Subject: trainer drone for our spraying schools

We run a network of schools for crop-spraying pilots and repair our own machines. We need a six-arm agricultural spraying drone built as a flight trainer: it should fly like a 16-litre-class sprayer, but without tank, pump or nozzles. We will take 2,000 a year. It should be a middle-priced product, with spares that we can afford to use up.

It must carry 16 kg of ballast for lessons with a load, and hover for 21 minutes without it. Each rotor must pull 150 N for a few seconds, so that an instructor can catch a bad approach. Ready to fly without ballast, it must stay under 25 kg.

It has to run on two of our packs at a time: 6 cells, 22.2 V, 22 Ah, 200 x 90 x 66 mm, 2.55 kg each, with QS10 anti-spark plugs.

One instructor must be able to stow it without tools on a van floor of 1.2 x 1.1 m, under a shelf at 0.75 m. It works in dust and showers: IP43 for the electronics bay, drain holes apart. Covers must stay on in air at 28 m/s, flight and gust together. It must hold its place and heading by satellite, also beside steel sheds.

Learners land hard. Our mechanics must be able to change a blade, a leg or a whole arm with ordinary hand tools. A short circuit in one arm must not cut the other five.

**Design reasoning**

**Rotor size sets the frame**

I start with hover, because the packs are given. Two in series hold 44.4 V x 22 Ah = 977 Wh, of which I use 80 %, or 780 Wh. Twenty-one minutes then allows 2.2 kW. The pieces weigh 21.0 kg and the leads about 0.6, so ready to fly it is 21.6 kg and each rotor lifts 35 N. With a 762 mm propeller the ideal power is about 200 W a rotor, and with half of the electrical power lost six take about 2.4 kW. That gives 19.5 minutes, which misses the 21. Either about 1 kg has to come out, or a test has to show that no more than 46 % of the power is lost. Where that kilogram can be saved has still to be worked out, and the model does not have it. Hover power rises as the diameter falls: a 610 mm propeller would need 3.0 kW and last 16 minutes. So it is 762 mm.

In a hexagon, neighbouring rotors stand as far apart as each stands from the centre. With 60 mm between discs that is 822 mm, a wheelbase of 1,644.

With ballast the machine weighs 37.6 kg, or 61 N a rotor. I estimate 2.1 N m for that and 5.2 N m for 150 N at 4,200 rpm. A direct-drive outrunner rated at 2.8 N m, 6 N m peak, covers both, so a reducer would only add wear. Voltage is tighter: at 100 rpm/V, 4,200 rpm would need 42 V before losses, and the packs give 44.4 V nominal, so full thrust would depend on well-charged packs. An approach comes late in a flight, so the motor is wound for 120 rpm/V. It then needs 35 V. Packs at 20 % charge rest at about 44 V, which leaves 9 V to lose in the packs, leads and windings. The price is more current for the same torque: at 0.0796 N m/A, six times 5.2 N m draws 392 A instead of 327, just under the plugs' 400 A. The winding can go no further, and each controller is set to draw 66 A at most, or 396 A for the six. That leaves 5.25 N m, 1 % above the estimate; if more is needed, blades or plugs must change. The controllers are rated for 80 A, and a slow 60 A fuse carries 66 A for those seconds. Whether 120 rpm/V is enough on low packs is to be tested.

The shaft runs in two sealed 6901 bearings. Lift goes through its clip, the bearings and their spacer into a lip of the die-cast stator carrier. Twelve slots under the turned bell make it a fan, which draws air through the pod's floor, past the speed controller and over the windings.

**Getting 1.6 m onto a van floor**

Rigid arms are out: the pods alone span 1,734 mm. Folding the arms down would leave the pods about 15 mm above the floor (510 - 450 - 45), too little on a van's ribs. I fold them sideways about vertical pivots, 372 mm from the centre, one after another through about 116 degrees. Each tube ends in a clip on the next arm's hinge. The blades fold on their own pivots.

At full thrust the fold carries 150 N x 450 mm = 67.5 N m. A plain latch pin loses: 0.1 mm of play over a 47 mm joint becomes 1 mm at the motor, and it cannot be tightened. I use a tongue on the inner half and a barrel on the outer half that together form a cone, 3 degrees a side. A hand-turned sleeve on an M42 x 2 thread wedges over both. It stops 2.5 mm short of the ears, which leaves 0.13 mm of radial wear to take up.

Both hinge halves are die-cast in A380 aluminium and the sleeve is moulded in PA6-GF30, with the threads cut afterwards. This is the part of the arm I trust least. I estimate peaks near 90 MPa in the knuckle's bore. Moist nylon bears 110 MPa and would give by 2.6 degrees at full thrust, and a margin of 1.2 is too thin where a break can bring the machine down. The castings yield at about 160 MPa, a margin of 1.8. That leaves out pores, fatigue and the nylon sleeve's creep, so the fold needs a rig test for them before the dies are final, and no learner flies the machine until both hinge halves have passed it. Cast ribs do not crush, so the inner tube's socket has 1 degree of draft and the tube is bonded in, with its end on a ledge; the screws follow when the epoxy has set. Against nylon the castings add 0.6 kg to the six arms.

The inner arm is an extruded 6061 octagon, 39 mm across flats, with lands inside for screw threads. At the hub's mouth it carries 98 N m, about 43 MPa. The outer arm is a bought 35 x 32 carbon tube. Where it leaves the hinge it sees 150 N x 384 mm over 1,268 mm³, or 45 MPa. The same tube in aluminium would weigh 170 g instead of 98. A dowel at each end keeps the motor upright.

**One hub for six arms**

Stacked plates with bolted clamps would need many pieces and still leave the electronics open. At 2,000 a year a moulded hub pays. Six side slides for the arm sockets would make the tool costly, so the sockets open above and below by turns and the two mould halves form them. Lift presses each tube on a long inner saddle and under the roof, about 80 mm apart, with 1.2 kN. That load bears on the moulding, whose stress has still to be worked out, and two M3 screws only keep the tube in. Crush ribs take up the scatter of extrusion and moulding.

The power board lies in a drained well, with the avionics on a laser-cut deck above it. An ASA canopy closes the top on a foam gasket, and a foam disc shuts each arm at the fold. The pods cannot be sealed and air-cooled at once, so I leave them open and pot windings and controllers.

**Power and signals**

Six drives at full thrust draw 392 A, and their controllers hold them to 396 A. Plugs and current sensor are rated for 400 A peaks. The 6 AWG leads and the 250 A terminals have to stand it for those seconds, which is to be tested. Each arm has its own slow 60 A fuse, which the model's power board does not show yet. I leave out a common fuse, because its opening would stop every motor in the air. The price is that both packs are single points of failure. Whether you allow that is still to be asked; if not, the packs must work in parallel, at 22 V, with motors, controllers and arm wiring for twice the current. There is no stop button either: the radio cuts the motors, and pulling either pack's plug isolates everything.

Two 12 AWG leads and a signal lead run inside each arm, with slack at the fold. For heading I use two satellite antennas 674 mm apart, since a compass would be misled by steel sheds and by our own currents. They stand on the inner hinge halves, so folding does not move them.

**Landing gear for learners**

The legs are 20 x 1.5 mm 6061 tube, splayed 21 degrees, in die-cast mounts. An even 3 g landing with ballast puts 277 N on each leg. At the lower bolt hole that is 46 N m over 268 mm³, about 173 MPa against a yield of 276. The same landing on one skid doubles it and bends the legs. That stays open: a 2.5 mm wall would see about 246 MPa but add 0.26 kg; otherwise you must agree to bent legs as spares. A leg is a sawn and drilled tube held by two bolts and pinch clamps.

Packs and ballast ride on a tray of 3 mm 5052 sheet. If 21 kg sits at mid-span over 327 mm, the moment is 17 N m. A flat sheet would see 96 MPa for each g and yield at 2 g. Two bent lips, 22 mm deep, bring it to about 21 MPa. One pack lies flat and the other stands on its edge, with about 110 mm between them. Sixteen kilograms of steel is two litres and fits there, strapped through the tray's slots. The pack sockets hang on a bracket between the tail legs.

**Making, building, mending**

Moulding suits the hub, lock sleeves, clamps, tees and blades, and asks for draft and even walls. Die casting suits the pods, carriers, leg mounts, propeller yokes and hinge halves, with only seats, holes and threads machined. Stators, magnet rings, bearings, controllers, packs, avionics and connectors are bought.

The board and leg mounts go into the hub first. Whole arms, built and wired on the bench, slide in next, followed by legs, bracket, tray and skids. Main leads, deck and canopy come after them, then the propellers and the packs.

To change an arm, a mechanic takes off the canopy, unplugs the leads on the deck, unscrews it and lifts it, then pulls the arm's power plug and undoes two screws. A blade hangs on one shoulder screw, but blades are matched in pairs and should be changed in pairs.

**Against the brief**

- 16 kg of ballast: met by calculation; six rotors at 150 N give 2.4 times the loaded weight. The ballast block and its straps are still to be designed.
- 21 minutes: missed, 19.5 by estimate; about 1 kg has to come out, or a test has to show losses of 46 % or less. With full ballast expect about 8.5.
- 150 N a rotor: to be tested, on full packs, on packs at 20 % charge, and with the fold on a rig.
- Under 25 kg: met, 21.6 kg by estimate, with room for 3 kg of error.
- Your packs and plugs: met, 200 x 90 x 66 mm and QS10; that yours give 396 A for seconds is to be confirmed.
- Stowed size: met, about 1,070 x 990 mm and 666 high, for 1,200 x 1,100 under 750.
- No tools to stow: by design; sleeves, clips and foam blade holders work by hand. One instructor has still to try freeing a wedged sleeve and lifting 16.5 kg, without packs. The holders stand in the rotor discs and must come off before arming.
- IP43 for the bay: to be tested, like the open pods in dust and rain.
- 28 m/s: met by calculation; about 43 N on the canopy, or 7 N on each of six screws, whose inserts hold hundreds.
- Place and heading: to be tested beside steel.
- Short circuit in one arm: to be tested; the arm's slow fuse has to open before the packs' own protection does.
- Hard landings: by calculation the legs stand 3 g on both skids and bend on one, which is unsettled; the hub's floor round the leg mounts is to be tested.
- Repairs with hand tools: met; hex keys up to 4 mm and spanners up to 7 mm do all three.
- Flying like a 16-litre sprayer: to be compared in flight.
- Price and spares: not costed; to be priced before release.

design.py (build123d, millimetres) builds the pieces and their assembly, and ends with product, the parts list, where each made piece names the folder of its shop programs. Its other words: bodies: what moves as one, the first standing still; joins: how the copies of a body hold; joints: a tree, each at 0 in the pose drawn; stops: copies that meet at the end of a range; cables: drawn only; order: each copy with the way it comes from, and how far; show: about six seconds of the product at work; carries: the load of its use; yearly: how many are made in a year; spec: the ratings, loads, sizes and flows of such a product; drives: what moves each axis; tools: tool points with their payload; balances: it walks, flies, swims or balances; tolerances: datums, sizes and fits that matter, by piece. Part 1 of 3:

FILE: design.py
"""Six-arm crop-sprayer frame built as a flight trainer: folding arms, direct-drive rotors, battery tray.

Arm 1 points along +x, the others follow counter-clockwise; the tail is toward -y.
Heights of hub, arm and pod pieces count from the plane of the arm axes.
"""
import math
from functools import cache

from build123d import *


ADD, CUT, KEEP = Mode.ADD, Mode.SUBTRACT, Mode.INTERSECT

# ---- Layout
WHEELBASE, ARM_COUNT, ARM_Z = 1644, 6, 510
MOTOR_X, ARM_STEP = WHEELBASE / 2, 360 / ARM_COUNT
DRAFT, DIE_DRAFT, CORE_DRAFT = 0.6, 2, 3  # plastics; die castings outside and inside
CLEAR = {3: 3.4, 4: 4.5, 5: 5.5, 6: 6.6}  # clearance holes
PITCH = {3: 0.5, 4: 0.7, 5: 0.8, 6: 1.0}  # ISO coarse threads

# ---- Hub
HUB_R, HUB_WALL, HUB_TOP, HUB_KNEE, HUB_BOTTOM, BELLY_INSET = 168, 3, 28, -28, -48, 16
SIDE_FLAT, CORNER_FLAT, NOTCH = 34, (-36, 46), (133, 71)
HUB_FLOOR = HUB_BOTTOM + HUB_WALL
WELL_R, RIB, RIB_TOP, RING_RIBS = 74, 1.7, 26, (99, 133)  # central well and rib grid
HOUSING_AF, SADDLES, SADDLE_T = 46.4, ((75, 95), (157.5, 160.5)), 3  # an arm lies on a long and a short saddle, under a roof
HUB_FILLET = HUB_WALL / 2  # in the corners of walls, ribs and bosses
SHUT_OFF = 3  # degrees, where the mould's halves pass each other in a socket
SADDLE_SCREW, ROOF_SCREW, ROOT_WASHER, PAD_Z = 86, 137, (3.2, 9, 0.8), -27
DRAIN_R, DRAIN_D = 68, 4  # in the well's floor
CANOPY_SCREW_R, CANOPY_BOSS_Z, DECK_SCREW_R, WELL_POST_R, DECK_Z = 150, 44.5, 122, 82, 31
BOSS_D, INSERT_D, INSERT_L = 8.4, 4, 5  # M3 heat-set inserts
BOARD_Z, BOARD_T, BOARD_R, BOARD_SCREW_R = -34, 2, 62, 64.5
LUG_X, LUG_Y, LUG_REACH, LUG_TONGUE, LUG_BARREL = 10, 22, 28, 2, 10  # main leads
MAIN_LEAD_D, MAIN_BEND, MAIN_HOLE, PLUG_HOLE, SENSOR_WAY_Y = 8.5, 26, 15, 10, -76  # the floor's holes pass a lug or a signal plug
TERMINAL, TERMINAL_PINS, TERMINAL_HOLE = (13, 10), (5, 2.54), 1.48  # solder-in M6 terminals: square, high; rows, pitch
BOARD_WINDOW = (16, -38, -20)  # for the main leads: half width, from, to
ARM_SOCKET_R, TAP_AT, XT90_HOLE, XT30_HOLE = 51, (-31, -4), 5.2, 1.9  # sockets on the power board
LIGHT_Y, LIGHT_LEAD_X = -123, 9  # status light under the tail
WHIP_X, WHIP_Z, WHIP_D, WHIP_FOOT, WHIP_DROOP = 4, 23, 3, 5, 36

# ---- Canopy and deck
GASKET_T, GASKET_W, GASKET_SQUEEZE, WASHER_T = 3, 4, 1, 0.5  # foam, squeezed by a third; a washer seals each screw
CANOPY_WALL, SKIRT_Z = 2, HUB_TOP + GASKET_T - GASKET_SQUEEZE
CANOPY_STEPS = ((SKIRT_Z, 0), (40, 0.8), (49, 12), (52, 30))  # height, inset
WING = ((60, -112), (112, -20), (104, 30), (84, 104))  # right half of the raised facets
SPINE = ((30, -140), (66, -40), (78, 60), (76, 112), (34, 140))
WING_Z, CROWN_Z, FACET_RISE, FACET_RUN, SCREW_WELL_D, TAB_W = 54.5, 58, 9, 13, 8.8, 28
CANOPY_HOLE, CANOPY_FILLET = 4.2, 2  # the holes take up the shrinkage of two mouldings over 300 mm; corners under the canopy
DECK_T, DECK_W, DECK_L, DECK_WAY_R, DECK_WAY_D = 1.9, 154, 232, 56, 24

# ---- Arms
TUBE_AF, TUBE_WALL, TUBE_CORNER, TUBE_PLAY, TUBE_START = 39, 2, 3, 0.3, SADDLES[0][0]
SOCKET_PLAY, SOCKET_CORNER = 0.5, 2.5  # hub and hinge take the extrusion at its largest
CRUSH_Y, CRUSH_R, CRUSH_RAMP = 5.4, 2, 3  # two round crush ribs on a flat take up that play
LAND_W, LAND_T = 6, 4.5  # inside four of the tube's flats, for the screws' threads
COLLAR_D, COLLAR_L, COLLAR_RIBS = 54, 18, 36
CARBON_D, CARBON_BORE, CARBON_PIN_HOLE = 35, 32, 4.05
FOLD_X, PIVOT_Y = 372, -31
SOCKET_START, WALL_U, WALL_T, SOCKET_AF = -64, -13, 3, 44.8  # along the arm from the fold's pivot
HINGE_FILLET, HINGE_DRAFT = WALL_T / 2, 1  # at the roots of ears and socket; the draft of both cast halves
HINGE_SCREWS, ANTENNA_U, COAX_HOLE = (-49, -21), -35, 8
EAR_GAP, EAR_FRONT, EAR_Y, EAR_RIM, EAR_RIM_Y, EAR_BOSS_D, LEAD_IN = 38.4, 11.5, -41, 25, 15, 15, 0.8
LOCK_D, LOCK_TAPER, LOCK_SPLIT, TONGUE_END, TONGUE_CROWN, TONGUE_FILLET = 47, 3, 0.2, 48, 40, 9  # the cone on which the sleeve wedges
LOCK_GROOVES, TUBE_PIN, TUBE_PIN_U = (19.5, 26, 32.5), (4, 8), 41.5  # a dowel at each end clocks and keeps the carbon tube
THREAD_D, THREAD_PITCH, THREAD_START, THREAD_END = 42, 2, 51.5, 63  # M42 x 2, cut on the outer half alone
BARREL_D, BARREL_START, BARREL_END, NECK_D, CHEEK_R, KNUCKLE_D = 38.2, -3, 66, 39.4, 21.8, 18
KNUCKLE_Y = PIVOT_Y + 0.5  # the knuckle shares the arm's moment, and is thickest toward the barrel, where lift stretches it
PIVOT_D, PIVOT_HOLE, PIVOT_THREAD = 8, 8.1, 8  # a shoulder screw
TAKE_UP = 2.5  # wedged tight, the sleeve stands so far clear of the ears, for scatter and wear
SLEEVE_U, SLEEVE_L, SLEEVE_D, SLEEVE_RIBS, NOSE_RIBS, SLEEVE_TRAVEL = EAR_FRONT + TAKE_UP, 61, 52, 20, 30, 57
CLIP_U, CLIP_Y, CLIP_W, CLIP_H, CLIP_REACH, CLIP_JAW, CLIP_SEAT = 5, 36, 12, 38, 45, 2.7, 21.8
CLIP_RECESS = (8.3, 0.5)  # keeps the clip's wave washer
SEAL_T, SEAL_AF, SEAL_SQUEEZE, ARM_LEAD_D, SIGNAL_LEAD_D = 3, TUBE_AF - 2, 1, 4.5, 2.5  # a foam disc shuts the inner tube at the fold
TUBE_END, PIN_SEAT = FOLD_X + WALL_U - SEAL_T + SEAL_SQUEEZE, TUBE_PIN[0] - 0.03
POST_D, POST_WALL, POST_TOP, FOOT_T, CUP_D, CUP_Z, CUP_TOP, ANTENNA_D, ANTENNA_TOP = 16, 1.5, 99, 3, 30, 96, 113, 22, 156
SMA_D, SMA_FLAT, SMA_PITCH, SMA_AF, SMA_NUT = 6.35, 2.65, 0.706, 8, 1.6  # SMA bulkhead jack, 1/4-36, with a flat against turning
ANTENNA_Z = POST_TOP + 4
HOLDER_X, HOLDER_T, HOLDER_W, HOLDER_TOP, HOLDER_FOOT, HOLDER_SLOT = 556, 20, 112, 78, -30, (26, 61)
STACK = ((-62, 108, 150), (-52, 112, 20), (-48, 116, 55), (-50, 112, 215), (-48, 112, 190))  # spare holders: x, y, angle

# ---- Pods
POD_D, POD_BOTTOM, POD_FLOOR, POD_RIM, POD_WALL, SPLIT = 90, -15, -9.5, 10, 2.5, 0.5
CRADLE_START, CRADLE_END, CRADLE_D, LUG_W, LUG_L = -100, -50, 40.6, 53, 26
CLAMP_SCREWS, CLAMP_Y, CAP_LUG_Z, BASE_LUG_Z, CAP_RIBS = (-92, -81), 23, 4.5, -6.5, (-86.5, -76, -65.5, -55)
POD_PIN_X, POD_PIN_Z = -75, -22.5  # the boss for the tube's dowel
FIN_PITCH, FIN_T, POD_LIGHT_X, POD_LIGHT_Z, POD_LEAD_X = 5, 1.6, -55, -21, -33
AIR_INLET = (14, 16.5, 37)  # a window in the floor on each side of the controller: half length, from, to
CARRIER_D, CARRIER_Z, FLANGE_TOP, CARRIER_TOP, MOUNT_R, MOUNT_HEAD_Z = 86, 5.5, 11, 37.6, 36.5, 1
STATOR_D, STATOR_BORE, STATOR_Z, STATOR_H, COIL_OVER, SLOTS, POLES = 81, 56, 16, 20, 3.5, 36, 42
AIR_WAY = (30.8, 41, 28)  # four windows in the carrier's flange: from, to, half angle
PHASE_PLUG, PHASE_NOSE, PHASE_Z, PHASE_LEAD_D, PHASE_BEND = (20, 7.5, 6, 6), 8, -3.5, 4.5, 13.5  # width, thickness, length, pin spacing
SHAFT_D, BEARING_D, BEARING_W, BEARING_Z, SPACER_L, LIP_D = 12, 24, 6, 14, 10, 21  # 6901 bearings
UPPER_BEARING_Z = BEARING_Z + BEARING_W + SPACER_L
BEARING_TOP = UPPER_BEARING_Z + BEARING_W
COVER_SCREW_R, COVER_D, COVER_T = 19.5, 46, 2
RING_Z, RING_TOP, RING_BORE, BELL_UNDER, BELL_TOP = 12, 39.5, 86, 40.5, 45
VANES, VANE_SLOT, VANE_R, VANE_TOP, SPIGOT_BORE = 12, 12.7, 29.5, 42.8, 81  # slots under the bell make it a radial fan
BELL_BOSS_D, BELL_BOSS_Z, BELL_NOSE_D, BELL_BORE, PRELOAD_GAP = 40, 38.5, 17, 13, 0.8
PILOT_D, PILOT_H, PILOT_LEAD, SHAFT_END, CLIP_GROOVE, PRESS = 16, 3, 0.5, 10.8, (9, 1.15), 0.04  # groove for a DIN 6799 clip
ESC_SIZE, ESC_X = (56, 34, 12), 8

# ---- Propellers
PROP_D, BLADE_PIVOT, BLADE_TOE, PROP_PCD = 762, 37, 2.5, 31
YOKE_T, YOKE_D, ROOT_D, ROOT_H, BLOCK_W, BLOCK_L, PLATE_SCREW_Y = 6.5, 42, 24, 10, 12, 48, 20.5
PLATE_T, PIN_D, PIN_L, PIN_THREAD = 3.04, 8, 18, 5.5  # the blade bolt's shoulder is a close fit in both plate and yoke
PLATE_REAM, PIN_POSITION = PIN_D + 0.03, 0.05  # the plate's holes take up the scatter of the bolts' distance
PIVOT_BOSS, WAVE_T, THRUST_T = (21, 2.5), 1, 0.5  # a wave washer under each blade presses it to the plate
YOKE_TOP = BELL_TOP + YOKE_T
PIVOT_Z = YOKE_TOP + PIVOT_BOSS[1]
BLADE_Z = PIVOT_Z + WAVE_T + THRUST_T + ROOT_H / 2
PLATE_Z = BLADE_Z + ROOT_H / 2 + THRUST_T
# station, leading edge, trailing edge, height of the leading edge, pitch, thickness, edge thickness, camber
BLADE_ROWS = ((15, 11.5, -11.5, 0, 0, 5.8, 5.4, 0), (28, 12.5, -15, 0.6, 3, 6.2, 4, 0.2), (45, 14.5, -31, 4.2, 14, 5, 2, 1.4),
              (65, 15, -39, 6, 19, 4.6, 1, 2.4), (100, 15, -39, 6.5, 18, 4.3, 1, 2.8), (160, 14, -35, 6.2, 14.5, 3.7, 1, 2.6),
              (230, 12, -29, 5.5, 11.5, 2.9, 1, 2), (290, 9, -23, 5, 9.5, 2.2, 1, 1.4), (328, 4, -17, 4.5, 8, 1.6, 1, 0.7),
              (PROP_D / 2 - BLADE_PIVOT, -3, -13, 3.5, 7, 1.2, 1, 0.1))
ROOT_END = 24  # the root's slopes run out into the neck before it
ROTOR_TURN = (0, 1.4, 0, 0, 0, 0)

# ---- Landing gear
SKID_X, SKID_Z, SKID_L, LEG_Y, SPLAY, LEG_D, LEG_WALL = 277, 13.5, 584, 66, 21, 20, 1.5
SKID_CAP_D, SKID_CAP_L, SKID_CAP_END = 25.4, 68, 4
FITTING_D, SLIT = 26.2, 2
TEE_D, TEE_L, TEE_H, TEE_LEDGE, TEE_BOLT_Y, TEE_SEAT, PINCH = 25.2, 40, 38, 11, 15, 12.7, (17, 31)
MOUNT_L, MOUNT_SEAT, MOUNT_FLANGE, MOUNT_SCREWS, MOUNT_BOLTS, MOUNT_RIB = 44, 9, (38, 36, 5.5), (13.5, 13), (-22, -36), 15
CLAMP_L, CLAMP_BOLTS, LUG_T, SHELF_DROP, SHELF_HOLE, SHELF_W, SHELF_T = 28, (17.5, 7), 8.5, 7, 27, 20, 4
TEE_LUG_T, LUG_WEB, LUG_GROOVE = 6.5, 3, 3  # a groove parts a leg clamp's two lugs
CLAMP_CORE, TEE_CORE = (13.5, 5, 9), (13.5, 29, 33.5)  # pockets between a lug's ribs: reach, lower and upper side
TRAY_Z, TRAY_T, TRAY_W, TRAY_L, TRAY_Y, TRAY_BEND = 235, 3.04, 352, 168, 7, 3.5
TRAY_LIP, TRAY_LIP_L, CLINCH_HOLE = 22, 330, 6.4  # lips along the span carry the load; M5 clinch nuts
TRAY_EDGE = 0.3  # cut edges are broken, for hands and straps
GRIP_PAD = (52, 160, 1.5)  # rubber under each pack
BRACKET_Z, PACK_SOCKET, PANEL_SCREWS, PANEL_T, PANEL_RISE = 384, (88, -42), 46, 2.5, 5
SENSOR, SENSOR_SCREWS = (44, 20, 18), 54  # the current sensor in the link between the packs
PACK_L, PACK_W, PACK_H, PACK_CAP, PACK_STEP, PACK_R = 200, 90, 66, 24, 1, 6
RIGHT_PACK, LEFT_PACK, STRAP_Y, STRAP_W, STRAP_T = (102, 5), (-89, 13), 60, 18, 1.5
QS10, XT90, XT30 = (35, 17, 16, 18), (21, 10, 14, 11), (10.4, 5.4, 8, 5)  # power plugs: width, thickness, height, pin spacing; the bevelled end is minus
PACK_Z = TRAY_Z + GRIP_PAD[2]

# ---- Avionics
CONTROLLER, MODULE, SATELLITE, MODULE_AT, SATELLITE_Y = (50, 46, 16), (30, 40, 12), (56, 40, 14), (26, -86), 84
PORT, PORT_Z, PORT_STEP = (7.5, 4.2, 2.9), 8, 15  # for JST GH plugs of five pins
DECK_TOP = DECK_Z + DECK_T


def sin(angle):
    return math.sin(math.radians(angle))


def cos(angle):
    return math.cos(math.radians(angle))


def tan(angle):
    return math.tan(math.radians(angle))


def leg_run(z):
    """The distance up a leg from the skid's axis to the height z."""
    return (z - SKID_Z) / cos(SPLAY)


def leg_x(z):
    return SKID_X - (z - SKID_Z) * tan(SPLAY)


LEG_TOP = leg_run(ARM_Z + PAD_Z)
LEG_L = round(LEG_TOP - MOUNT_SEAT - TEE_LEDGE, 1)
TRAY_CLAMP_Z, BRACKET_CLAMP_Z = TRAY_Z - TRAY_T + SHELF_DROP, BRACKET_Z - TRAY_T + SHELF_DROP
TRAY_SCREW_X, BRACKET_SCREW_X = leg_x(TRAY_CLAMP_Z) - SHELF_HOLE, leg_x(BRACKET_CLAMP_Z) - SHELF_HOLE


# ---- Outlines
def spun(point, angle):
    x, y = point
    return x * cos(angle) - y * sin(angle), x * sin(angle) + y * cos(angle)


def on_circle(radius, angles):
    return [spun((radius, 0), angle) for angle in angles]


def four(x, y):
    return [(x, y), (-x, y), (-x, -y), (x, -y)]


def both_sides(right):
    """A closed outline from its right half, which runs toward +y."""
    return [*right, *[(-x, y) for x, y in reversed(right)]]


def inset(points, by):
    """A counter-clockwise outline moved inward."""
    moved = []
    for before, here, after in zip([points[-1], *points[:-1]], points, [*points[1:], points[0]]):
        a, b = ((Vector(q) - Vector(p)).normalized() for p, q in ((before, here), (here, after)))
        reach = by / (1 + a.dot(b))
        moved.append((here[0] - (a.Y + b.Y) * reach, here[1] + (a.X + b.X) * reach))
    return moved


def octagon(across_flats, crown=0):
    """crown: the upright flats bulge by so much at the parting line."""
    a, b = across_flats / 2, across_flats / 2 * tan(22.5)
    return both_sides([(b, -a), (a, -b), *([(a + crown, 0)] if crown else []), (a, b), (b, a)])


def hexagon(apothem):
    return on_circle(apothem / cos(30), range(30, 390, 60))


def hub_outline(by=0):
    quarter = [(HUB_R, SIDE_FLAT), NOTCH, *[spun((HUB_R, t), ARM_STEP) for t in CORNER_FLAT]]
    return inset(both_sides([*[(x, -y) for x, y in reversed(quarter)], *quarter]), by)


ARM_ANGLES = [k * ARM_STEP for k in range(ARM_COUNT)]
LEG_SECTORS = (0, 120, 180, 300)  # each runs on to the next arm
CANOPY_SCREWS = on_circle(CANOPY_SCREW_R, ARM_ANGLES)
ARM_POSTS, WELL_POSTS = four(*spun((DECK_SCREW_R, 0), ARM_STEP)), four(*spun((WELL_POST_R, 0), ARM_STEP / 2))
DECK_SCREWS = [*ARM_POSTS, *WELL_POSTS]
BOARD_SCREWS = four(*spun((BOARD_SCREW_R, 0), ARM_STEP / 2))
TERMINALS = [(side * LUG_X, LUG_Y) for side in (1, -1)]
PIN_GRID = [tuple((k - TERMINAL_PINS[0] // 2) * TERMINAL_PINS[1] for k in divmod(n, TERMINAL_PINS[0])) for n in range(TERMINAL_PINS[0] ** 2)]
PAD_SCREWS = [(x + dx, y + dy) for x, y in four(leg_x(ARM_Z + PAD_Z), LEG_Y) for dx, dy in four(*MOUNT_SCREWS)]
GROMMETS = [(x, y - LUG_REACH - MAIN_BEND) for x, y in TERMINALS]
TAIL_Y = -spun((HUB_R, CORNER_FLAT[1]), ARM_STEP)[1]
CLAMP_HOLES = [(x, side * CLAMP_Y) for x in CLAMP_SCREWS for side in (1, -1)]
MOUNT_ANGLES = (49, 131, 225, 315)  # uneven, so that the motor fits one way, with its leads at the plug's side
MOUNT_HOLES = on_circle(MOUNT_R, MOUNT_ANGLES)
COVER_HOLES = on_circle(COVER_SCREW_R, (60, 180, 300))
PROP_HOLES = on_circle(PROP_PCD / 2, range(45, 360, 90))
BLADE_PIVOTS = [(0, BLADE_PIVOT), (0, -BLADE_PIVOT)]
PLATE_HOLES = [(0, PLATE_SCREW_Y), (0, -PLATE_SCREW_Y)]


# ---- Features; each works on the part that is being built
def level(z):
    return Plane.XY.offset(z)


def across(x):
    """Sketch coordinates y, z; it faces +x."""
    return Plane.YZ.offset(x)


def beside(y=0):
    """Sketch coordinates x, z; it faces -y."""
    return Plane.XZ.offset(-y)


def outline(plane, points, radius=0):
    with BuildSketch(plane) as sketch:
        with BuildLine():
            Polyline(*points, close=True)
        make_face()
        if radius:
            fillet(sketch.vertices(), radius)
    return sketch.sketch


def prism(plane, points, height, draft=0, radius=0, both=False, mode=ADD):
    extrude(outline(plane, points, radius), abs(height), dir=plane.z_dir * math.copysign(1, height), taper=draft, both=both, mode=mode)


def ruled(*sections, mode=ADD):
    """A faceted body through (plane, points) sections."""
    loft([outline(*section) for section in sections], ruled=True, mode=mode)


def turned(plane, profile, at=((0, 0),), mode=ADD):
    """A (radius, height) profile revolved about the plane's normal, at each place."""
    body = Solid.revolve(outline(Plane.XZ, profile).face(), 360, Axis.Z)
    with Locations(*[plane.location * Pos(x, y) for x, y in at]):
        add(body, mode=mode)


def post(plane, d, height, draft=0, at=((0, 0),), mode=ADD):
    """A round boss or hole, d across at the plane and narrowing away from it."""
    turned(plane, [(0, 0), (d / 2, 0), (d / 2 - abs(height) * tan(draft), height), (0, height)], at, mode)


def bore(plane, d, height, at=((0, 0),), draft=0):
    post(plane, d, height, draft, at, CUT)


def rectangle(x0, x1, y0, y1):
    return [(x0, y0), (x1, y0), (x1, y1), (x0, y1)]


def block(x0, x1, y0, y1, z0, z1, mode=ADD):
    with Locations(((x0 + x1) / 2, (y0 + y1) / 2, (z0 + z1) / 2)):
        Box(abs(x1 - x0), abs(y1 - y0), abs(z1 - z0), mode=mode)


def strip(a, b, width):
    """The outline of a straight rib from a to b."""
    side = (Vector(b) - Vector(a)).normalized().rotate(Axis.Z, 90) * width / 2
    return [(p.X, p.Y) for p in (Vector(a) - side, Vector(b) - side, Vector(b) + side, Vector(a) + side)]


def rib(a, b, width, top, root, draft=DRAFT, mode=ADD):
    """A rib that is width thick at its top and thickens toward its root."""
    ruled((level(root), strip(a, b, width + 2 * abs(top - root) * tan(draft))), (level(top), strip(a, b, width)), mode=mode)


def around(shape, angles, mode=ADD):
    with Locations(*[Rot(0, 0, angle) for angle in angles]):
        add(shape, mode=mode)


def inside_corners(part, least=20):
    """The edges at which two faces close in on the air by more than least degrees."""
    sides = {}
    for face in part.faces():
        for edge in face.edges():
            sides.setdefault(edge, []).append((face.normal_at(edge @ 0.5), edge % 0.5))
    pairs = {edge: both for edge, both in sides.items() if len(both) == 2}
    return ShapeList(edge for edge, ((a, along), (b, _)) in pairs.items() if a.get_angle(b) > least and a.cross(b).dot(along) < 0)


def crush_ribs(start, end, turns):
    """Ribs along x that touch the tube, two on each of those flats (0: the top); a ramp at end leads the tube in."""
    crest, root, ramp = TUBE_AF / 2, TUBE_AF / 2 + SOCKET_PLAY + 0.2, math.copysign(CRUSH_RAMP, end - start)
    with BuildPart() as pair:
        post(across(start), 2 * CRUSH_R, end - start, at=[(y, crest + CRUSH_R) for y in (CRUSH_Y, -CRUSH_Y)])
        split(bisect_by=level(root), keep=Keep.BOTTOM)
        prism(beside(), [(end - ramp, crest), (end, crest), (end, root)], TUBE_AF / 2, both=True, mode=CUT)
    with BuildPart() as ribs:
        with Locations(*[Rot(turn, 0, 0) for turn in turns]):
            add(pair.part)
    return ribs.part


# ---- Hub
def hub_body(wall=0, over=0):
    """The outside of the hub, or with a wall the room in it."""
    lean = (HUB_TOP - HUB_KNEE) * tan(DRAFT)
    with BuildPart() as body:
        ruled((level(HUB_BOTTOM + wall), hub_outline(BELLY_INSET + wall * 0.5)), (level(HUB_KNEE + wall * 0.35), hub_outline(lean + wall)),
              (level(HUB_TOP + over), hub_outline(wall)))
    return body.part


def leg_sector(margin):
    """The floor between two arm sockets, where a leg is fixed."""
    r, t = TUBE_START + 0.8 - margin, HOUSING_AF / 2 + 0.7 - margin
    return [(r, t), (220, t), spun((220, -t), ARM_STEP), spun((r, -t), ARM_STEP), (r, r * tan(30))]


def housing_section(by=0):
    """Over a socket: an octagonal roof on two walls that run down to the floor."""
    a = HOUSING_AF / 2 - by
    b = a * tan(22.5)
    return both_sides([(a + (b - HUB_BOTTOM + 1) * tan(DRAFT), HUB_BOTTOM - 1), (a, b), (b, a)])


def saddle_band(x0, x1):
    """A slice across an arm socket: the saddle below its seat, and the window that widens above it."""
    seat = -TUBE_AF / 2
    low, high = (seat - HUB_BOTTOM + 2) * tan(DRAFT), (DECK_Z - seat) * tan(SHUT_OFF)
    with BuildPart() as band:
        prism(beside(), [(x0 + low, HUB_BOTTOM - 2), (x1 - low, HUB_BOTTOM - 2), (x1, seat), (x1 + high, DECK_Z), (x0 - high, DECK_Z), (x0, seat)], HOUSING_AF, both=True)
    return band.part


def half_socket(open_to, room=0, more=0):
    """A seat that stands room off three of the tube's flats, with drafted flanks that run on past the height open_to."""
    a, flank, side = TUBE_AF / 2 + room + more, (TUBE_AF + SOCKET_PLAY) / 2 + more, math.copysign(1, open_to)
    b, past = a * tan(22.5), abs(open_to) + SOCKET_CORNER
    return both_sides([(b, -side * a), (flank, side * (flank - a - b)), (flank + (past + b) * tan(DRAFT), side * past)][::int(side)])


def saddle_windows(more=0):
    """Over each saddle the roof is open; the first window runs on over the lip that stops the tube."""
    section = half_socket(DECK_Z - 1, more=more)
    with BuildPart() as windows:
        prism(across(WELL_R - 2), section, HUB_R - WELL_R, radius=SOCKET_CORNER)
        for _, end in SADDLES if not more else ():  # lead-ins
            ruled((across(end - 1.2), section, SOCKET_CORNER), (across(end + 1.2), [(y, z - 2 * LEAD_IN * (z < 0)) for y, z in section], SOCKET_CORNER))
        with BuildPart(mode=KEEP):
            for ends in SADDLES:
                add(saddle_band(*ends))
        prism(across(WELL_R - 3), [(y, z + TUBE_WALL) for y, z in section], TUBE_START - WELL_R + 4, radius=SOCKET_CORNER)
    return windows.part


def socket_way():
    """Open below and above by turns, so that the two mould halves form all six sockets. Lift presses the tube on the long saddle
    and under the roof's crush ribs, and not on its screws."""
    roof, (start, end) = half_socket(HUB_BOTTOM - 1, SOCKET_PLAY), SADDLES[0]
    under, flank = TUBE_AF / 2 + SADDLE_T, TUBE_AF / 2 + SOCKET_PLAY - 0.1
    hollow = both_sides([(flank + 0.4, HUB_BOTTOM - 3), (flank, flank - under * (1 + tan(22.5))), (under * tan(22.5), -under)])
    with BuildPart() as way:
        prism(across(TUBE_START + 2), roof, HUB_R - TUBE_START, radius=SOCKET_CORNER)
        ruled((across(HUB_R - 1.5), roof, SOCKET_CORNER), (across(HUB_R), [(y * (1 + LEAD_IN / flank), z + LEAD_IN * (z > 0)) for y, z in roof], SOCKET_CORNER))  # lead-in
        add(crush_ribs(end, HUB_R - 1.5, (-45, 0, 45)), mode=CUT)
        for ends in SADDLES:
            add(saddle_band(*ends), mode=CUT)
        with BuildPart() as shell:  # the long saddle is a shell
            prism(across(start), hollow, end - start + 1, radius=HUB_FILLET)
            prism(beside(), [(start + SADDLE_T - 0.3, HUB_BOTTOM - 3), (end + 1, HUB_BOTTOM - 3), (end + 1, 0), (start + SADDLE_T + 0.3, 0)], HOUSING_AF, both=True, mode=KEEP)
            fillet(shell.faces().sort_by(Axis.X)[0].edges(), HUB_FILLET - 0.3)
        add(saddle_windows())
    return way.part


ROOF_BOSSES = (CANOPY_SCREWS, CANOPY_BOSS_Z), (ARM_POSTS, DECK_Z)  # places, top


def hub_pins():
    """The hub's round holes: for inserts, screws, leads, drains and the antenna."""
    half = HOUSING_AF / 2
    with BuildPart() as pins:
        post(level(DECK_Z), INSERT_D, -INSERT_L - 1.5, at=WELL_POSTS)
        post(level(DECK_Z), INSERT_D - 0.3, -DECK_Z, DRAFT, WELL_POSTS)
        post(level(HUB_BOTTOM), 5.6, -HUB_BOTTOM - HUB_WALL, DRAFT, WELL_POSTS)
        for places, top in ROOF_BOSSES:
            post(level(top), INSERT_D, -INSERT_L - 1.5, at=places)
            post(level(top), INSERT_D - 0.3, half + 0.3 - top, 1, places)
        post(level(BOARD_Z), 2.4, HUB_FLOOR - BOARD_Z, at=BOARD_SCREWS)
        post(level(half), CLEAR[3], -5, at=on_circle(ROOF_SCREW, ARM_ANGLES))
        post(level(-TUBE_AF / 2), CLEAR[3], -SADDLE_T, at=on_circle(SADDLE_SCREW, ARM_ANGLES))
        post(level(PAD_Z), CLEAR[4], HUB_WALL, at=PAD_SCREWS)
        post(level(HUB_BOTTOM), MAIN_HOLE, HUB_WALL, at=GROMMETS)
        post(level(HUB_BOTTOM), DRAIN_D, HUB_WALL, at=on_circle(DRAIN_R, ARM_ANGLES))
        post(level(HUB_BOTTOM), PLUG_HOLE, HUB_WALL, at=[(LIGHT_LEAD_X, LIGHT_Y), (0, SENSOR_WAY_Y)])
        post(beside(TAIL_Y + 5), WHIP_D, 10, at=[(WHIP_X, WHIP_Z)])
    return pins.part


def make_hub():
    half, rise = HOUSING_AF / 2, (RIB_TOP - HUB_FLOOR + 1) * tan(DRAFT)
    with BuildPart() as housing:
        prism(across(WELL_R + 1), housing_section(), HUB_R - WELL_R)
    with BuildPart() as raised_floor:
        prism(level(HUB_BOTTOM - 1), leg_sector(1.5), PAD_Z + HUB_WALL - HUB_BOTTOM + 1)
    with BuildPart() as inside:
        for inner, outer in ((RING_RIBS[0] - RIB / 2, RING_RIBS[0] + RIB / 2), (WELL_R, WELL_R + 2.2)):
            ruled((level(HUB_FLOOR - 1), hexagon(outer + rise)), (level(RIB_TOP), hexagon(outer)))
            ruled((level(HUB_FLOOR - 1), hexagon(inner - rise)), (level(RIB_TOP), hexagon(inner)), mode=CUT)
        around(housing.part, ARM_ANGLES)
        around(raised_floor.part, LEG_SECTORS)
        for angle in ARM_ANGLES:
            rib(*[spun((r, 0), angle + 30) for r in (RING_RIBS[0] / cos(30), HUB_R + 5)], RIB, RIB_TOP, HUB_FLOOR - 1)
        for side in (1, -1):
            rib((-65, side * RING_RIBS[1]), (65, side * RING_RIBS[1]), RIB, half - 3, HUB_FLOOR - 1)
        add(hub_body(HUB_WALL / 2), mode=KEEP)
    with BuildPart() as recess:
        prism(level(HUB_BOTTOM - 1), leg_sector(0.2), PAD_Z - HUB_BOTTOM + 1, DRAFT)
        fillet(recess.edges().filter_by_position(Axis.Z, HUB_BOTTOM, 0) - inside_corners(recess.part), HUB_FILLET)
    with BuildPart() as hub:
        add(hub_body())
        add(hub_body(HUB_WALL), mode=CUT)
        add(inside.part)
        post(level(HUB_FLOOR), BOSS_D + 2 * (DECK_Z - HUB_FLOOR) * tan(DRAFT), DECK_Z - HUB_FLOOR, DRAFT, WELL_POSTS)  # under the deck's middle
        post(level(HUB_FLOOR), 7.2, BOARD_Z - HUB_FLOOR, DRAFT, BOARD_SCREWS)
        for places, top in ROOF_BOSSES:
            post(level(half - 1), BOSS_D, top - half + 1, DRAFT, places)
        fillet(inside_corners(hub.part), HUB_FILLET)
        around(recess.part, LEG_SECTORS, CUT)
        around(socket_way(), ARM_ANGLES, CUT)
        add(hub_pins(), mode=CUT)
    return hub.part


def canopy_body(wall=0):
    """The outside of the canopy, or with a wall the room under it."""
    drop, side = (0.5, 0.4, 0.9, 1), (1, 1, 0.4, 0)
    with BuildPart() as body:
        ruled(*[(level(z - wall * down), hub_outline(by + wall * inward)) for (z, by), down, inward in zip(CANOPY_STEPS, drop, side)])
        if wall == CANOPY_WALL:
            fillet(body.edges().filter_by_position(Axis.Z, SKIRT_Z, CANOPY_STEPS[2][0]), CANOPY_FILLET)
        for right, top in ((WING, WING_Z), (SPINE, CROWN_Z)):
            edge = inset(both_sides(right), wall * 0.3)
            ruled((level(top - FACET_RISE - wall), inset(edge, 3 - FACET_RUN)), (level(top - wall), inset(edge, 3)))
    return body.part


def make_canopy():
    with BuildPart() as canopy:
        add(canopy_body())
        prism(level(SKIRT_Z), rectangle(-TAB_W / 2, TAB_W / 2, TAIL_Y - 3, TAIL_Y + 5), CANOPY_WALL, radius=2)  # to lift it by
        add(canopy_body(CANOPY_WALL), mode=CUT)
        post(level(CANOPY_STEPS[2][0] - 0.3), SCREW_WELL_D + 3.4, CANOPY_BOSS_Z - CANOPY_STEPS[2][0] + 0.3, 2, CANOPY_SCREWS)
        bore(level(CROWN_Z), SCREW_WELL_D, CANOPY_BOSS_Z + CANOPY_WALL - CROWN_Z, CANOPY_SCREWS, 2)
        bore(level(CANOPY_BOSS_Z), CANOPY_HOLE, CANOPY_WALL, CANOPY_SCREWS)
    return canopy.part


def make_canopy_gasket():
    with BuildPart() as gasket:
        prism(level(0), hub_outline(), GASKET_T, radius=1)
        prism(level(0), hub_outline(GASKET_W), GASKET_T, radius=1, mode=CUT)
    return gasket.part


def make_deck():
    with BuildPart() as deck:
        with BuildSketch():
            RectangleRounded(DECK_W, DECK_L, 10)
            with Locations(*on_circle(DECK_WAY_R, ARM_ANGLES)):
                Circle(DECK_WAY_D / 2, mode=CUT)
            with Locations(*four(DECK_W / 2 - 17, DECK_L / 3)):
                SlotOverall(36, 14, rotation=90, mode=CUT)
            with Locations(*DECK_SCREWS):
                Circle(CLEAR[3] / 2, mode=CUT)
        extrude(amount=DECK_T)
    return deck.part


def board_window():
    half, start, end = BOARD_WINDOW
    return rectangle(-half, half, start, end)


def make_power_board():
    with BuildPart() as board:
        prism(level(0), hexagon(BOARD_R), BOARD_T)
        prism(level(0), board_window(), BOARD_T, radius=3, mode=CUT)
        bore(level(0), 3.2, BOARD_T, BOARD_SCREWS)
        bore(level(0), TERMINAL_HOLE, BOARD_T, [(x + dx, y + dy) for x, y in TERMINALS for dx, dy in PIN_GRID])
        bore(level(0), XT90_HOLE, BOARD_T, [spun((ARM_SOCKET_R, side * XT90[3] / 2), angle) for angle in ARM_ANGLES for side in (1, -1)])
        bore(level(0), XT30_HOLE, BOARD_T, [(TAP_AT[0] + side * XT30[3] / 2, TAP_AT[1]) for side in (1, -1)])
    return board.part


# ---- Arms
LAND_TURNS = (0, 90, 180, 270)  # left flank, top, right flank, bottom


def land_outline():
    """A land on the tube's left flank, from the wall and back to it."""
    wall, crest, half = TUBE_AF / 2 - TUBE_WALL, TUBE_AF / 2 - LAND_T, LAND_W / 2
    return [(wall, -half - 1), (crest, -half), (crest, half), (wall, half + 1)]


def make_inner_tube():
    """An octagonal extrusion, from the hub's inner saddle along +x."""
    with BuildPart() as tube:
        prism(across(TUBE_START), octagon(TUBE_AF), TUBE_END - TUBE_START, radius=TUBE_CORNER)
        prism(across(TUBE_START), octagon(TUBE_AF - 2 * TUBE_WALL), TUBE_END - TUBE_START, radius=TUBE_CORNER - TUBE_WALL, mode=CUT)
        for turn in LAND_TURNS:
            prism(across(TUBE_START), [spun(p, turn) for p in land_outline()], TUBE_END - TUBE_START)
        stations = [(FOLD_X + u, 0) for u in HINGE_SCREWS]
        bore(level(0), 3, TUBE_AF, [(ROOF_SCREW, 0), *stations])
        bore(level(0), 3, -TUBE_AF, [(SADDLE_SCREW, 0), *stations])
        bore(beside(TUBE_AF), 3, 2 * TUBE_AF, stations)
        bore(level(0), COAX_HOLE, TUBE_AF, [(FOLD_X + ANTENNA_U, 0)])
    return tube.part


def make_arm_seal():
    """Closed-cell foam, which the tube's end squeezes by a third against the hinge's wall; z runs out along the arm."""
    with BuildPart() as seal:
        prism(level(0), octagon(SEAL_AF), SEAL_T, radius=TUBE_CORNER)
        bore(level(0), ARM_LEAD_D, SEAL_T, [(0, side * XT90[3] / 2) for side in (1, -1)])  # a knife slit lets the leads in
        bore(level(0), SIGNAL_LEAD_D, SEAL_T)
    return seal.part


def make_outer_tube():
    """From the fold along +x, with a dowel hole in its flank for the hinge and one underneath for the pod."""
    pod = MOTOR_X - FOLD_X
    with BuildPart() as tube:
        turned(across(0), rectangle(CARBON_BORE / 2, CARBON_D / 2, 0, pod + CRADLE_END - 0.5))
        bore(beside(), CARBON_PIN_HOLE, CARBON_D, [(TUBE_PIN_U, 0)])
        bore(level(0), CARBON_PIN_HOLE, -CARBON_D, [(pod + POD_PIN_X, 0)])
    return tube.part


def make_root_collar():
    """Bonded to the tube, it covers the socket's mouth; z runs out along the arm."""
    r = COLLAR_D / 2
    with BuildPart() as fine_rib:
        ruled((level(0), rectangle(r - 1, r + 0.4, -0.9, 0.9)), (level(COLLAR_L - 7), rectangle(r - 1, r + 0.1, -0.7, 0.7)))
    with BuildPart() as collar:
        turned(level(0), [(0, 0), (r, 0), (r - 0.3, COLLAR_L - 6), (r - 2.2, COLLAR_L - 4), (r - 2.4, COLLAR_L - 1), (r - 3.4, COLLAR_L), (0, COLLAR_L)])
        with PolarLocations(0, COLLAR_RIBS):
            add(fine_rib.part)
        with BuildPart(mode=CUT):  # cored from behind
            turned(level(0), [(0, 0), (r - 2.2, 0), (r - 2.5, COLLAR_L - 6.6), (r - 3.8, COLLAR_L - 5), (0, COLLAR_L - 5)])
            ruled((level(0), octagon(TUBE_AF + 3.2)), (level(COLLAR_L), octagon(TUBE_AF + 3.7)), mode=CUT)
        ruled((level(0), octagon(TUBE_AF + TUBE_PLAY + 0.35)), (level(COLLAR_L), octagon(TUBE_AF + TUBE_PLAY - 0.05)), mode=CUT)
    return collar.part


def hinge_socket_bore():
    """Drafted from its mouth to a ledge round the seal; the tube is bonded in, with its end on the ledge."""
    section, ledge = TUBE_AF + SOCKET_PLAY, TUBE_END - FOLD_X
    with BuildPart() as way:
        ruled((across(SOCKET_START), octagon(section + 2 * (ledge - SOCKET_START) * tan(HINGE_DRAFT)), SOCKET_CORNER), (across(ledge), octagon(section), SOCKET_CORNER))
        prism(across(ledge), octagon(SEAL_AF + 0.4), WALL_U - ledge, radius=SOCKET_CORNER)
        post(across(WALL_U), CARBON_BORE + 1, WALL_T)
    return way.part


def barrel_r(u):
    """The outer half's barrel is a slim cone, like its bed in the tongue."""
    return BARREL_D / 2 + (u - EAR_FRONT) * tan(DRAFT)


def lock_r(u):
    """Half of this cone is the tongue, the other half is on the barrel."""
    return LOCK_D / 2 - (u - EAR_FRONT) * tan(LOCK_TAPER)


def barrel_share(gap=0):
    """The part of the lock's cone that is on the barrel; its round corner leaves a fillet at the tongue's root."""
    with BuildPart() as share:
        with BuildSketch() as plan:
            Polygon(*rectangle(EAR_FRONT + gap, BARREL_END, -30, LOCK_SPLIT / 2 - gap), align=None)
            fillet(plan.vertices().group_by(Axis.Y)[-1].sort_by(Axis.X)[0], TONGUE_FILLET - gap)
        extrude(amount=30, both=True)
    return share.part


def past_tongue(y=30):
    """From above, all beyond the tongue's slanted tip: its edges are long for the arm's moment, its crown leaves room for the next arm's tube."""
    edge = 3
    slope = (TONGUE_END - TONGUE_CROWN) / (BARREL_D / 2 + 1 - edge)
    return [(TONGUE_END, -y), (TONGUE_END + y, -y), (TONGUE_END + y, y), (TONGUE_END - slope * (y - edge), y), (TONGUE_END, edge)]


def ear_lead_ins():
    """Chamfers at the mouths of the knuckle's fork and the clip's."""
    gap, front = EAR_GAP / 2, WALL_U + WALL_T
    with BuildPart() as wedges:
        for end, side in ((EAR_Y, -1), (CLIP_Y + 6.5, 1)):
            inner, outer, flare = end - side * 1.5 * LEAD_IN, end + side * 1.5 * LEAD_IN, gap + 2 * LEAD_IN
            prism(across(front), [(inner, -gap), (outer, -flare), (outer, flare), (inner, gap)], EAR_FRONT + 1 - front)
    return wedges.part


def make_inner_hinge():
    """A socket for the inner tube, two ribbed ears, and the tongue in which the outer half lies."""
    top, front, panel = SOCKET_AF / 2, WALL_U + WALL_T, LOCK_D / 2 + 0.1
    ears = [(WALL_U, EAR_Y), (EAR_FRONT - 5, EAR_Y), (EAR_FRONT, EAR_Y + 5), (EAR_FRONT, CLIP_Y + 3.5), (CLIP_U + 3, CLIP_Y + 6.5),
            (CLIP_U - 3, CLIP_Y + 6.5), (CLIP_U - 6.5, CLIP_Y + 3), (front, top + 2), (WALL_U, top + 0.5)]
    with BuildPart() as rim:  # stiffens the pivot's ear and the tongue's root
        edge = inset([*ears[:3], (EAR_FRONT, EAR_RIM_Y), (WALL_U, EAR_RIM_Y)], 0.45)
        prism(level(top), edge, EAR_RIM - top, 2)
        prism(level(EAR_RIM), inset(edge, 2.4), panel - EAR_RIM, 2, mode=CUT)
        prism(level(panel), rectangle(WALL_U + 3, EAR_FRONT - 3, 0, EAR_RIM_Y - 3), top - panel, 2, mode=CUT)  # cored down to the tongue's back
        for start, end in (*[((0, PIVOT_Y), (u, -8)) for u in (WALL_U + 1.6, EAR_FRONT - 1.6)], ((WALL_U + 1.6, -8), (EAR_FRONT - 1.6, -8)), ((0, PIVOT_Y), (WALL_U + 1.6, PIVOT_Y))):
            rib(start, end, 2, EAR_RIM, top, 2)
        post(level(top), EAR_BOSS_D, EAR_RIM - top, 2, [(0, PIVOT_Y)])
    with BuildPart() as socket:  # its upper half, which runs into the ears' wall with a round root
        prism(across(SOCKET_START), octagon(SOCKET_AF, 0.15), WALL_U + 1 - SOCKET_START)
        split(bisect_by=Plane.XY)
        prism(level(0), rectangle(WALL_U, front - 1, -2 * top, 2 * top), 2 * top, HINGE_DRAFT)
        fillet(inside_corners(socket.part), HINGE_FILLET)
        prism(level(0), rectangle(SOCKET_START - 1, front, EAR_Y + 1, top + 0.5), top, HINGE_DRAFT, mode=KEEP)
    with BuildPart() as hinge:
        prism(level(0), ears, top, HINGE_DRAFT, both=True)
        prism(beside(), rectangle(front, 20, -EAR_GAP / 2, EAR_GAP / 2), 50, radius=HINGE_FILLET, both=True, mode=CUT)
        add(ear_lead_ins(), mode=CUT)
        add([socket.part, mirror(socket.part, Plane.XY, mode=Mode.PRIVATE)])
        with BuildPart():
            turned(across(0), [(barrel_r(front), front), (LOCK_D / 2, front), (LOCK_D / 2, EAR_FRONT), (lock_r(TONGUE_END - 1), TONGUE_END - 1),
                               (lock_r(TONGUE_END) - 0.6, TONGUE_END), (barrel_r(TONGUE_END), TONGUE_END)])
            block(front, TONGUE_END, -30, LOCK_SPLIT / 2, -EAR_GAP / 2, EAR_GAP / 2, CUT)
            add(barrel_share(), mode=CUT)
            prism(level(0), past_tongue(), 30, both=True, mode=CUT)
        add(rim.part)
        add(mirror(rim.part, Plane.XY, mode=Mode.PRIVATE))
        add(hinge_socket_bore(), mode=CUT)
        bore(level(-EAR_RIM), PIVOT_HOLE, 2 * EAR_RIM, [(0, PIVOT_Y)])
        bore(level(-top), 4.2, 2 * top, [(CLIP_U, CLIP_Y)])
        bore(level(top), 7.5, CLIP_SEAT - top, [(CLIP_U, CLIP_Y)], 2)
        bore(level(-top), CLEAR[3], 2 * top, [(u, 0) for u in HINGE_SCREWS])
        bore(level(0), COAX_HOLE, top, [(ANTENNA_U, 0)])
        for side in (1, -1):
            add(side_screw_pins(side), mode=CUT)
    return hinge.part


def side_screw_pins(side, reach=2):
    """Holes and flat seats for the screws in one flank of the inner hinge."""
    with BuildPart() as pins:
        for d, depth in ((CLEAR[3], 3.2), (7, -reach)):
            post(beside(side * (SOCKET_AF / 2 - 0.1)), d, side * depth, at=[(u, 0) for u in HINGE_SCREWS])
    return pins.part


def barrel_bore():
    """Bored after casting; the carbon tube is bonded in it, against a lip."""
    r = CARBON_D / 2 + 0.12
    with BuildPart() as way:
        turned(across(0), [(0, BARREL_START - 1), (CARBON_BORE / 2, BARREL_START - 1), (CARBON_BORE / 2, 0), (r, 0), (r, 30), (r + 0.35, BARREL_END), (0, BARREL_END)])
    return way.part

def outer_hinge_casting():
    """A barrel with half of the lock's cone and the sleeve's thread, and the knuckle."""
    r, thread, front = BARREL_D / 2, THREAD_D / 2, EAR_FRONT + 0.3
    web = [(BARREL_START + 0.3, -12), (-5.5, PIVOT_Y), (7.4, PIVOT_Y), (front + 0.6, -CHEEK_R), (front + 0.6, -12)]
    with BuildPart() as cheek:  # the barrel is thicker on the knuckle's side, as far as the ears let it be
        turned(across(0), [(0, BARREL_START), (CHEEK_R - 0.6, BARREL_START), (CHEEK_R, BARREL_START + 1.5), (CHEEK_R, front + 1), (0, front + 1)])
        block(BARREL_START, front + 1, -30, -3, -r + 0.3, r - 0.3, KEEP)
    with BuildPart() as arm:  # a box from barrel to knuckle, pocketed from above and below
        prism(level(0), web, r - 0.6, HINGE_DRAFT, both=True)
        add(cheek.part)
        for side in (1, -1):
            prism(level(side * r), inset(web, 3.4), side * (1 - r), 1, mode=CUT)
    with BuildPart() as cone:  # cored by grooves
        grooves = [p for u in LOCK_GROOVES for p in ((lock_r(u - 2), u - 2), (r + 2, u - 1.2), (r + 2, u + 1.2), (lock_r(u + 2), u + 2))]
        turned(across(0), [(0, front), (CHEEK_R, front), (lock_r(front + 0.8), front + 0.8), *grooves, (lock_r(TONGUE_END - 1), TONGUE_END - 1),
                           (r - 1, TONGUE_END + 1), (0, TONGUE_END + 1)])
        add(barrel_share(LOCK_SPLIT), mode=KEEP)
    with BuildPart() as hinge:
        turned(across(0), [(0, BARREL_START), (r - 1.2, BARREL_START), (r - 0.6, BARREL_START + 0.6), (barrel_r(2), 2), (barrel_r(THREAD_START), THREAD_START),
                           (thread, THREAD_START + 1.5), (thread, THREAD_END - 1.3), (NECK_D / 2, THREAD_END), (NECK_D / 2 - 0.2, BARREL_END), (0, BARREL_END)])
        waist = KNUCKLE_D / 2 - r * tan(HINGE_DRAFT)
        turned(level(0), [(0, -r), (waist - 0.6, -r), (waist, 0.6 - r), (KNUCKLE_D / 2, 0), (waist, r - 0.6), (waist - 0.6, r), (0, r)], [(0, KNUCKLE_Y)])
        add([cone.part, arm.part])
        add(barrel_bore(), mode=CUT)
    return hinge.part


def make_outer_hinge():
    with BuildPart() as hinge:
        add(outer_hinge_casting())
        bore(level(-BARREL_D / 2), PIVOT_HOLE, BARREL_D, [(0, PIVOT_Y)])
        bore(beside(), PIN_SEAT, LOCK_D, [(TUBE_PIN_U, 0)])
    return hinge.part


SLEEVE_THREAD = (TONGUE_END + 1 + TAKE_UP - SLEEVE_U, THREAD_END + 0.8 + TAKE_UP - SLEEVE_U)
THREAD_BORE = THREAD_D - 1.08 * THREAD_PITCH


def sleeve_bore(thread_d=THREAD_D):
    """The lock's cone, the thread, the room for the barrel's neck, and a nose that rides on the carbon tube."""
    (start, end), nose = SLEEVE_THREAD, CARBON_D / 2 + 0.2
    cone = [(lock_r(SLEEVE_U + z), z) for z in (0.6, start - 1)]
    return [(0, 0), (lock_r(SLEEVE_U) + 0.6, 0), *cone, (THREAD_D / 2, start), (thread_d / 2, start + 1), (thread_d / 2, end), (THREAD_BORE / 2, end + 0.2),
            (THREAD_BORE / 2 - 0.1, SLEEVE_L - 6), (nose, SLEEVE_L - 3), (nose, SLEEVE_L), (0, SLEEVE_L)]


def make_lock_sleeve():
    """Its thread draws it up the cone, so that it squeezes tongue and barrel together and is held by their friction; z runs out along the arm."""
    r, grip, nose = SLEEVE_D / 2, 29, SLEEVE_L - 10
    with BuildPart() as grip_rib:
        ruled((level(0), rectangle(r - 1.8, r + 0.8, -2, 2)), (level(grip - 3), rectangle(r - 1.8, r - 0.1, -1.6, 1.6)), (level(grip), rectangle(r - 1.8, r - 1.1, -1.5, 1.5)))
    with BuildPart() as nose_rib:
        ruled((level(nose - 1), rectangle(r - 4.5, r - 2.9, -0.9, 0.9)), (level(SLEEVE_L - 3), rectangle(r - 4.5, r - 3.3, -0.7, 0.7)))
    with BuildPart() as sleeve:
        turned(level(0), [(0, 0), (r, 0), (r - 0.8, grip), (r - 1.7, grip + 8), (r - 2.7, nose - 1), (r - 3.4, nose), (r - 3.7, SLEEVE_L - 2), (r - 5.4, SLEEVE_L), (0, SLEEVE_L)])
        for ribs, count in ((grip_rib, SLEEVE_RIBS), (nose_rib, NOSE_RIBS)):
            with PolarLocations(0, count):
                add(ribs.part)
        turned(level(0), sleeve_bore(), mode=CUT)
    return sleeve.part


def clip_outline(y, by):
    """The clip from the side, moved in by its draft: two jaws round the tube, on a waisted back."""
    inner, outer, half = CARBON_D / 2 + 0.1 + by, CARBON_D / 2 + 0.1 + CLIP_JAW - by, CLIP_H / 2 - by
    mouth, waist = 68, 145  # angles about the tube, from the opening
    at = lambda r, angle: (CLIP_REACH + r * cos(angle), r * sin(angle))
    tip = [(CLIP_REACH + 19 - by, half - 1 + 2 * by), (CLIP_REACH + 18 - by, half + 1.8)]
    with BuildSketch(beside(y)) as sketch:
        with BuildLine():
            ThreePointArc(at(inner, mouth), at(inner, 180), at(inner, -mouth))
            for way in (lambda p: p, lambda p: (p[0], -p[1])):
                Polyline(*map(way, (at(inner, mouth), *tip, at(outer, mouth))))
                ThreePointArc(*map(way, (at(outer, mouth), at(outer, 100), at(outer, waist))))
                Polyline(*map(way, (at(outer, waist), (10, half - 0.4), (3.4, half - 0.4))))
            Line((3.4, half - 0.4), (3.4, 0.4 - half))
        make_face()
    return sketch.sketch


def make_stowage_clip():
    """Catches the next arm's tube when the frame is folded; its pivot is the z axis."""
    half, wide, back = CLIP_H / 2, CLIP_W / 2, CLIP_REACH - CARBON_D / 2 - CLIP_JAW
    pocket = [(3, 3 - half), (10, 3 - half), (back + 1.6, 9.6 - half), (back, -4), (back, 4), (back + 1.6, half - 9.6), (10, half - 3), (3, half - 3)]
    with BuildPart() as clip:
        loft([clip_outline(-wide, 0.12), clip_outline(0, 0), clip_outline(wide, 0.12)], ruled=True)
        for side in (1, -1):  # a web is left between the rims
            prism(beside(side * wide), pocket, side * (wide - 1.2), 2, mode=CUT)
            prism(level(0), [(0, side * 4), (6.4, side * 4), (6.4, side * wide), (0, side * wide)], half, both=True, mode=CUT)
        post(level(-half), 10.6, CLIP_H)
        bore(level(-half), 4.2, CLIP_H)
        bore(level(half), CLIP_RECESS[0], -CLIP_RECESS[1])
    return clip.part


BUSH_L = SOCKET_AF / 2 - TUBE_AF / 2 + LAND_T + 0.5


def make_antenna_foot():
    reach = HINGE_SCREWS[1] - ANTENNA_U
    with BuildPart() as foot:
        with BuildSketch():
            SlotCenterToCenter(2 * reach, 11)
            Circle(POST_D / 2 + 2.4)
        extrude(amount=FOOT_T)
        post(level(FOOT_T), POST_D + 4.4, 10, 1)
        bore(level(FOOT_T + 10), POST_D + 0.3, -10, draft=0.7)
        post(level(0), COAX_HOLE - 0.2, -BUSH_L, 1)  # bushes the lead's hole
        bore(level(FOOT_T), COAX_HOLE - 2.8, -FOOT_T - BUSH_L, draft=1)
        bore(level(0), CLEAR[3], FOOT_T, [(reach, 0), (-reach, 0)])
    return foot.part


POST_Z = SOCKET_AF / 2 + FOOT_T
POST_L = POST_TOP + 2 - POST_Z


def make_antenna_post():
    with BuildPart() as tube:
        post(level(0), POST_D, POST_L)
        bore(level(0), POST_D - 2 * POST_WALL, POST_L)
    return tube.part


def make_antenna_cup():
    """A skirt round two sockets: the post's below, the antenna's above, and a D-hole for the lead's jack between them."""
    high, floor, r = CUP_TOP - CUP_Z, POST_TOP + 2 - CUP_Z, CUP_D / 2
    with BuildPart() as cup:
        turned(level(0), [(POST_D / 2 + 0.15, -3), (POST_D / 2 + 2, -3), (POST_D / 2 + 2.2, floor), (r - 2.2, floor), (r - 2, 0), (r, 0), (r - 0.3, high - 1),
                          (r - 1.3, high), (ANTENNA_D / 2 + 0.28, high), (ANTENNA_D / 2 + 0.15, floor + 2), (0, floor + 2), (0, floor), (POST_D / 2 + 0.05, floor)])
        with BuildPart(mode=CUT):
            post(level(floor), SMA_D + 0.25, 2)
            block(SMA_FLAT + 0.15, SMA_D, -SMA_D, SMA_D, floor, floor + 2, CUT)
    return cup.part


def make_blade_holder():
    """Foam that is pushed over an arm and keeps its folded blades; y is up in use."""
    half, throat = HOLDER_W / 2, 15
    with BuildPart() as holder:
        with BuildSketch() as shape:
            Polygon((-34, HOLDER_FOOT), (34, HOLDER_FOOT), (half, 16), (half, HOLDER_TOP), (0, HOLDER_TOP - 5), (-half, HOLDER_TOP), (-half, 16), align=None)
            fillet(shape.vertices(), 4)
            Circle(CARBON_D / 2 - 0.5, mode=CUT)
            Polygon((-throat - 4, HOLDER_FOOT), (throat + 4, HOLDER_FOOT), (throat - 3, 0), (3 - throat, 0), align=None, mode=CUT)
            for side in (1, -1):
                with Locations((side * HOLDER_SLOT[0], HOLDER_SLOT[1])):
                    SlotOverall(42, 12, mode=CUT)
                with Locations((side * half, HOLDER_SLOT[1])):
                    Rectangle(24, 3, mode=CUT)  # the blade is pressed in through this slit
        extrude(amount=HOLDER_T, taper=DRAFT)
    return holder.part


# ---- Pods
def cradle_profile(end):
    """The clamp round the carbon tube, about x; its ends lean for the die."""
    return [(0, CRADLE_START), (CARBON_D / 2, CRADLE_START), (CRADLE_D / 2, CRADLE_START + 0.8), (CRADLE_D / 2, end - 1.2), (CARBON_D / 2 - 2, end), (0, end + 0.9)]


def tube_seat():
    with BuildPart() as seat:
        turned(across(0), [(0, CRADLE_START - 5), (CARBON_D / 2 + 1.5, CRADLE_START - 5), (CARBON_D / 2, CRADLE_START + 0.4), (CARBON_D / 2, CRADLE_END), (0, CRADLE_END + 1.2)])
    return seat.part


def pod_room(by=0):
    """The inside of the pod base; the speed controller is potted in it."""
    r = POD_D / 2 - POD_WALL + by
    return [(0, POD_FLOOR - by), (r - (POD_RIM - POD_FLOOR) * tan(CORE_DRAFT) - 1, POD_FLOOR - by), (r - (POD_RIM - POD_FLOOR - 1) * tan(CORE_DRAFT), POD_FLOOR + 1 - by),
            (r, POD_RIM), (0, POD_RIM)]


def air_inlets(more=0):
    """Cooling air enters by them, and a finger reaches the motor's plug."""
    half, start, end = AIR_INLET
    with BuildPart() as inlets:
        for side in (1, -1):
            prism(level(POD_FLOOR + 2), [(x, side * y) for x, y in inset(rectangle(-half, half, start, end), -more)][::side], -2 - POD_WALL, CORE_DRAFT, 3)
    return inlets.part
